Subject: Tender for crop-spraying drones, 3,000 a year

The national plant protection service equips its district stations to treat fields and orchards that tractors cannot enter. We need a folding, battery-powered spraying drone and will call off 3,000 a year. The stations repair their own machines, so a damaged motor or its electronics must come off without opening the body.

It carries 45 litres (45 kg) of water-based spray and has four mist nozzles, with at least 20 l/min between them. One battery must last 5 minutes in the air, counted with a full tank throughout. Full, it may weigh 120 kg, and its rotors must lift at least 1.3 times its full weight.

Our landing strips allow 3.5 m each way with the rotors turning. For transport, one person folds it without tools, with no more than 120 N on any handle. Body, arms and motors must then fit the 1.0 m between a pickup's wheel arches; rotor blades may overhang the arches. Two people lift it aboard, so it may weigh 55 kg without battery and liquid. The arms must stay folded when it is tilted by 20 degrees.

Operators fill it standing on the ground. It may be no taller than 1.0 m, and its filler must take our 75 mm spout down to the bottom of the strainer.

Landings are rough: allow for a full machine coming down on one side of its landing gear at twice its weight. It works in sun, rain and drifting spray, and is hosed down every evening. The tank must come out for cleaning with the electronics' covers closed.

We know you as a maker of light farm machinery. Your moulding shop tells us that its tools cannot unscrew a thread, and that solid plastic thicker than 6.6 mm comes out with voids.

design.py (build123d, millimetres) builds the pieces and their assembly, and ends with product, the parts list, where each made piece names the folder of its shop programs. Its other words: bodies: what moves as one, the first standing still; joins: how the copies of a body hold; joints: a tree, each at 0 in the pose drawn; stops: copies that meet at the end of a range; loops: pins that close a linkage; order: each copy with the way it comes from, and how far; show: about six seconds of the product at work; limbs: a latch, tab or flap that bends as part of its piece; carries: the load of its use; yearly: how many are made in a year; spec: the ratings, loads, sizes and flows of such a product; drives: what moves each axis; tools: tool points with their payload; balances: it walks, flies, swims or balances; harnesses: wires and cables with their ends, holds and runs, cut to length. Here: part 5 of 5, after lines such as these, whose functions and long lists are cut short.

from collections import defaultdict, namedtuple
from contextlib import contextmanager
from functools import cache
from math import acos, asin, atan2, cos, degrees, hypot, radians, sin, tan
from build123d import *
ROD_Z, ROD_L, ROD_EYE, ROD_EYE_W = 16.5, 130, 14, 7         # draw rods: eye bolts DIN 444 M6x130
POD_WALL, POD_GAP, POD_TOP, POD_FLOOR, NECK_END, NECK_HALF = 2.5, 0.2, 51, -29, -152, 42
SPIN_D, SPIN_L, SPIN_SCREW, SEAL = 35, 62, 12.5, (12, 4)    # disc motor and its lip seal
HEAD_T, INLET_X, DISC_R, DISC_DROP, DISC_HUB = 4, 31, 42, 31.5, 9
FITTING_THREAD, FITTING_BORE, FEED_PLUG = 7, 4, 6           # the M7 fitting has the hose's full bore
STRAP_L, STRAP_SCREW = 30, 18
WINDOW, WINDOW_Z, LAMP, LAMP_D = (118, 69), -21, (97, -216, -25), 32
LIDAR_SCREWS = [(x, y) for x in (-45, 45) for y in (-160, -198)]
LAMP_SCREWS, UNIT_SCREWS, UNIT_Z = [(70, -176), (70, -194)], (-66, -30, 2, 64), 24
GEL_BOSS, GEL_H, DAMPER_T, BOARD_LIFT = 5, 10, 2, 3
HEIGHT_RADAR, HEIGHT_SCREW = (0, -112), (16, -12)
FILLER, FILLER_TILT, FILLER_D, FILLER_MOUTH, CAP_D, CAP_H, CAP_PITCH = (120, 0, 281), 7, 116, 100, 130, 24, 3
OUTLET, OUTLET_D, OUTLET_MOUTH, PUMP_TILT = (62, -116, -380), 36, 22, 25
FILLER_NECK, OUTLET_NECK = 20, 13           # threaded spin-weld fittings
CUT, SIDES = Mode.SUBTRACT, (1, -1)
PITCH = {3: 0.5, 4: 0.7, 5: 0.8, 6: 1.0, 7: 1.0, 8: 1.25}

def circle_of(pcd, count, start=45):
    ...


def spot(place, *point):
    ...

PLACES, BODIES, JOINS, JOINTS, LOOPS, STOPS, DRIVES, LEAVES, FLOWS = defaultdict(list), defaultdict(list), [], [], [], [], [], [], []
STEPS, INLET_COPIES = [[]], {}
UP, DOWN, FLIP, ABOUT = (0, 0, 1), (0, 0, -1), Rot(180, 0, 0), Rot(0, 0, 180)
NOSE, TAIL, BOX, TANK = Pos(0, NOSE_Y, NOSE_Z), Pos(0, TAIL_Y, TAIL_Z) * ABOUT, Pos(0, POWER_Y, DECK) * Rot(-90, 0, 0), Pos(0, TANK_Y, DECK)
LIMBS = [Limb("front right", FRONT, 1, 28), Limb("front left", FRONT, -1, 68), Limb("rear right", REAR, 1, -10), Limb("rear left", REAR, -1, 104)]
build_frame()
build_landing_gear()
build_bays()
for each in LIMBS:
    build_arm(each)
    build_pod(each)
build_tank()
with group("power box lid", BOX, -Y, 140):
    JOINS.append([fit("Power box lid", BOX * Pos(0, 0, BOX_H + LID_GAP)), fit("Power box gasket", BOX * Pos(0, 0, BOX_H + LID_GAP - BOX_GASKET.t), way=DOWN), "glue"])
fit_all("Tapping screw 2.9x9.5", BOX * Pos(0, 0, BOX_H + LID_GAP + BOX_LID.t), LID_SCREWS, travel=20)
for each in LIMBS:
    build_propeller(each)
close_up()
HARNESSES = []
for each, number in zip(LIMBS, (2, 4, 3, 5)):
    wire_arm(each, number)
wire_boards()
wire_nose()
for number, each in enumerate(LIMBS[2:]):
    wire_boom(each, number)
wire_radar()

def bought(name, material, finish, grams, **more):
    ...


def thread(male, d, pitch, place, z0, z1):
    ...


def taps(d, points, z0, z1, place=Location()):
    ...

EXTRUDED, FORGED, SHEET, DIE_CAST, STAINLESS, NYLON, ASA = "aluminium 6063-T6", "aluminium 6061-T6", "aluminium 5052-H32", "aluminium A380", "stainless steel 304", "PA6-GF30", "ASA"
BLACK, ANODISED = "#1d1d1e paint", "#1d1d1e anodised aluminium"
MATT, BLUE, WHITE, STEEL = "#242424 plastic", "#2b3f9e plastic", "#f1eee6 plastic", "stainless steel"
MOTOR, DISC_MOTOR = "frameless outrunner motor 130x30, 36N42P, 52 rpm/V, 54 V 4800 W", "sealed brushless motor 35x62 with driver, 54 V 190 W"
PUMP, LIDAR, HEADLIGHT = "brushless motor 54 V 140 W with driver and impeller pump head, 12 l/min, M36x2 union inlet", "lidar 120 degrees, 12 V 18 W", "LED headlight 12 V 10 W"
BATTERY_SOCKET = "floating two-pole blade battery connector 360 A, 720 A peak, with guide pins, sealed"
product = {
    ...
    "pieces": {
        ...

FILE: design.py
        "Gel mount": bought("gel vibration mount 8x10, 0.5 N/mm, with brass M3 stud and M3 socket", "silicone", "white plastic", 1.5,
                            threads=[thread(True, 3, 0.5, Location(), 0, -4), *taps(3, [(0, 0)], GEL_H, GEL_H - 4.5)]),
        "Well nut": bought("closed-end well nut M4, EPDM with a brass thread", "rubber EPDM", "black rubber", 2, threads=taps(4, [(0, 0)], -7, -14)),
        "Draw rod": bought("eye bolt DIN 444 LB M6x130 A2-70", STAINLESS, STEEL, 31, threads=[thread(True, 6, 1, Rot(0, 90, 0), 12, ROD_L)]),
        "Feed fuse": bought("bolt-on holder with blade fuse 80 V 20 A", "PA6", MATT, 8),
        "Twin feed fuse": bought("bolt-on two-way holder with blade fuses 80 V 20 A and 5 A", "PA6", MATT, 10),
        "Filler neck": bought("spin-weld filler neck, 100 mm bore", "HDPE", WHITE, 50, threads=[thread(True, FILLER_D, CAP_PITCH, Location(), 0, FILLER_NECK)]),
        "Outlet neck": bought("spin-weld fitting, 22 mm bore", "HDPE", WHITE, 8, threads=[thread(True, OUTLET_D, 2, Location(), 0, OUTLET_NECK)]),
        "Tie mount": bought("screw-on cable tie mount", "PA6", MATT, 2),
        "Stator": bought(MOTOR, "copper", "copper", 1140),  # laminated steel and copper
        "Magnet ring": bought(MOTOR, "steel", "steel", 480),  # steel and NdFeB
        "Speed controller": bought("potted FOC speed controller for 14S, 54 V, 120 A, 200 A peak, cooled through its base, CAN", "aluminium", BLACK, 290),
        "Arm plug": bought("hybrid power plug, two 8 mm contacts 100 A and signal pins", "PA6", MATT, 16),
        "Front arm light": bought("LED position light 12 V 1 W, smoked", "PC", "#2e2b2b plastic", 12),
        "Rear arm light": bought("LED position light 12 V 1 W, green", "PC", "#58f09a plastic", 12),
        "Disc motor": bought(DISC_MOTOR, "steel", "steel", 150, threads=taps(3, circle_of(2 * SPIN_SCREW, 2, 90), 0, 7)),
        "Disc motor rotor": bought(DISC_MOTOR, STAINLESS, STEEL, 60, threads=[thread(True, 4, 0.7, Location(), 0.5 - DISC_DROP, -DISC_DROP - 6)]),
        "Lip seal": bought("shaft seal 5x12x4 FKM", "rubber FKM", "black rubber", 1),
        "Anti-drip valve": bought("diaphragm anti-drip valve, tee, push-in 10 mm in, 8 mm through, 6 mm out", "PP", MATT, 25),
        "End anti-drip valve": bought("diaphragm anti-drip valve, straight, push-in 8 mm in, 6 mm out", "PP", MATT, 22),
        "Hose fitting": bought("push-in fitting M7 for 6 mm hose", STAINLESS, STEEL, 6, threads=[thread(True, FITTING_THREAD, PITCH[FITTING_THREAD], Location(), 0, -4)]),
        "Pump": bought(PUMP, "PP", "#33302d plastic", 370),
        "Pump union nut": bought(PUMP, "PP", "#33302d plastic", 10, threads=[thread(False, OUTLET_D, 2, Location(), -11, 0)]),
        "Pump impeller": bought(PUMP, "PP", "white plastic", 40),
        "Outlet filter": bought("50-mesh thimble filter with sealing flange", "rubber EPDM", "steel", 6),  # stainless mesh in a rubber flange
        "Filler strainer": bought("basket strainer 100 mm, 30 mesh", "PP", "steel", 35),
        "Vent valve": bought("umbrella vent valve 30 mm, opens inward at 5 mbar", "silicone", "black rubber", 1),
        "Flow meter": bought("twin-channel flow meter 12 V 1 W", "PP", MATT, 140),
        "Level sensor": bought("hydrostatic level sensor 0 to 10 kPa, CAN, 12 V 0.5 W", "PP", MATT, 20),
        "Sensor O-ring": {"bought": "ORING 10x2", "material": "rubber FKM", "finish": "black rubber"},
        "Lidar": bought(LIDAR, "aluminium", BLACK, 680, threads=taps(4, LIDAR_SCREWS, WINDOW_Z, WINDOW_Z + 9)),
        "Lidar window": bought(LIDAR, "glass", "#3f8a45 plastic", 40),
        "Headlight": bought(HEADLIGHT, "aluminium", BLACK, 60, threads=taps(3, [(x - LAMP[0], LAMP[1] - y) for x, y in LAMP_SCREWS], -2, 2, Rot(90, 0, 0))),
        "Headlight lens": bought(HEADLIGHT, "PC", "white plastic", 4),
        "Perception computer": bought("embedded vision computer 54 V 15 W, 75 V at most, with supplies for lidar and camera", "aluminium", "aluminium", 210, threads=taps(3, [(-31, 0), (31, 0)], 0, 8)),
        "RTK radio": bought("dual RTK receiver and radio link 12 V 4 W", "aluminium", "aluminium", 95, threads=taps(3, [(-18, 0), (18, 0)], 0, 8)),
        "RTK aerial": bought("helical GNSS aerial", "ASA", "#33302d plastic", 45),
        "Whip aerial": bought("2.4 GHz whip aerial with M6 stud", "ASA", "#33302d plastic", 22, threads=[thread(True, 6, 1, Location(), 0, 9)]),
        "Height radar": bought("radar altimeter 12 V 2 W", "ASA", "#7d746c plastic", 110, threads=taps(3, [(s * HEIGHT_SCREW[0], HEIGHT_SCREW[1]) for s in SIDES], 0, -8)),
        "Radar pod": bought("all-round obstacle radar 12 V 8 W", "ASA", MATT, 300, threads=taps(4, [(0, s * STRAP_SCREW) for s in SIDES], -6, -15)),
        "Camera": bought("pilot camera 12 V 3 W", "ASA", "#33302d plastic", 160, threads=taps(4, [(0, s * STRAP_SCREW) for s in SIDES], -6, -15)),
        "Battery": bought("lithium polymer battery 14S 53 V 30 Ah 360 A, 720 A peak, IP65, with BMS protection, fuse, switch and thermistor", "PC", "#3a3a3a plastic", 13000),
        "Battery socket": bought(BATTERY_SOCKET, "PA6", MATT, 160),
        "Battery socket head": bought(BATTERY_SOCKET, "PA6", MATT, 60),
    },
    "bodies": dict(BODIES),
    "joins": JOINS,
    "joints": JOINTS,
    "loops": LOOPS,
    "stops": STOPS,
    "limbs": LEAVES,
    "drives": DRIVES,
    "tools": [{"on": "Tank-1", "at": TANK.position, "payload_kg": 45}],
    "carries": [{"on": ["Tank-1"], "newtons": 440}],
    "balances": True,
    "harnesses": HARNESSES,
    "order": STEPS[0],
    "show": [{"light": True, "seconds": 0.5},
             {"move": {d["joint"]: 360 for d in DRIVES if "rotor" in d["joint"]}, "seconds": 2},
             {"move": {d["joint"]: 1440 for d in DRIVES}, "seconds": 3.5, "steady": True}],
    "spec": {"grams": 52000, "volts": 53, "watts": 14000, "flows": FLOWS,      # estimated mass, with the battery and an empty tank; power in a loaded hover
             "loads": [{"on": "Stator carrier-3", "newtons": 460, "way": UP, "at": spot(LIMBS[2].pod, 0, 0, POD_TOP)}]},      # a rotor's peak thrust
}
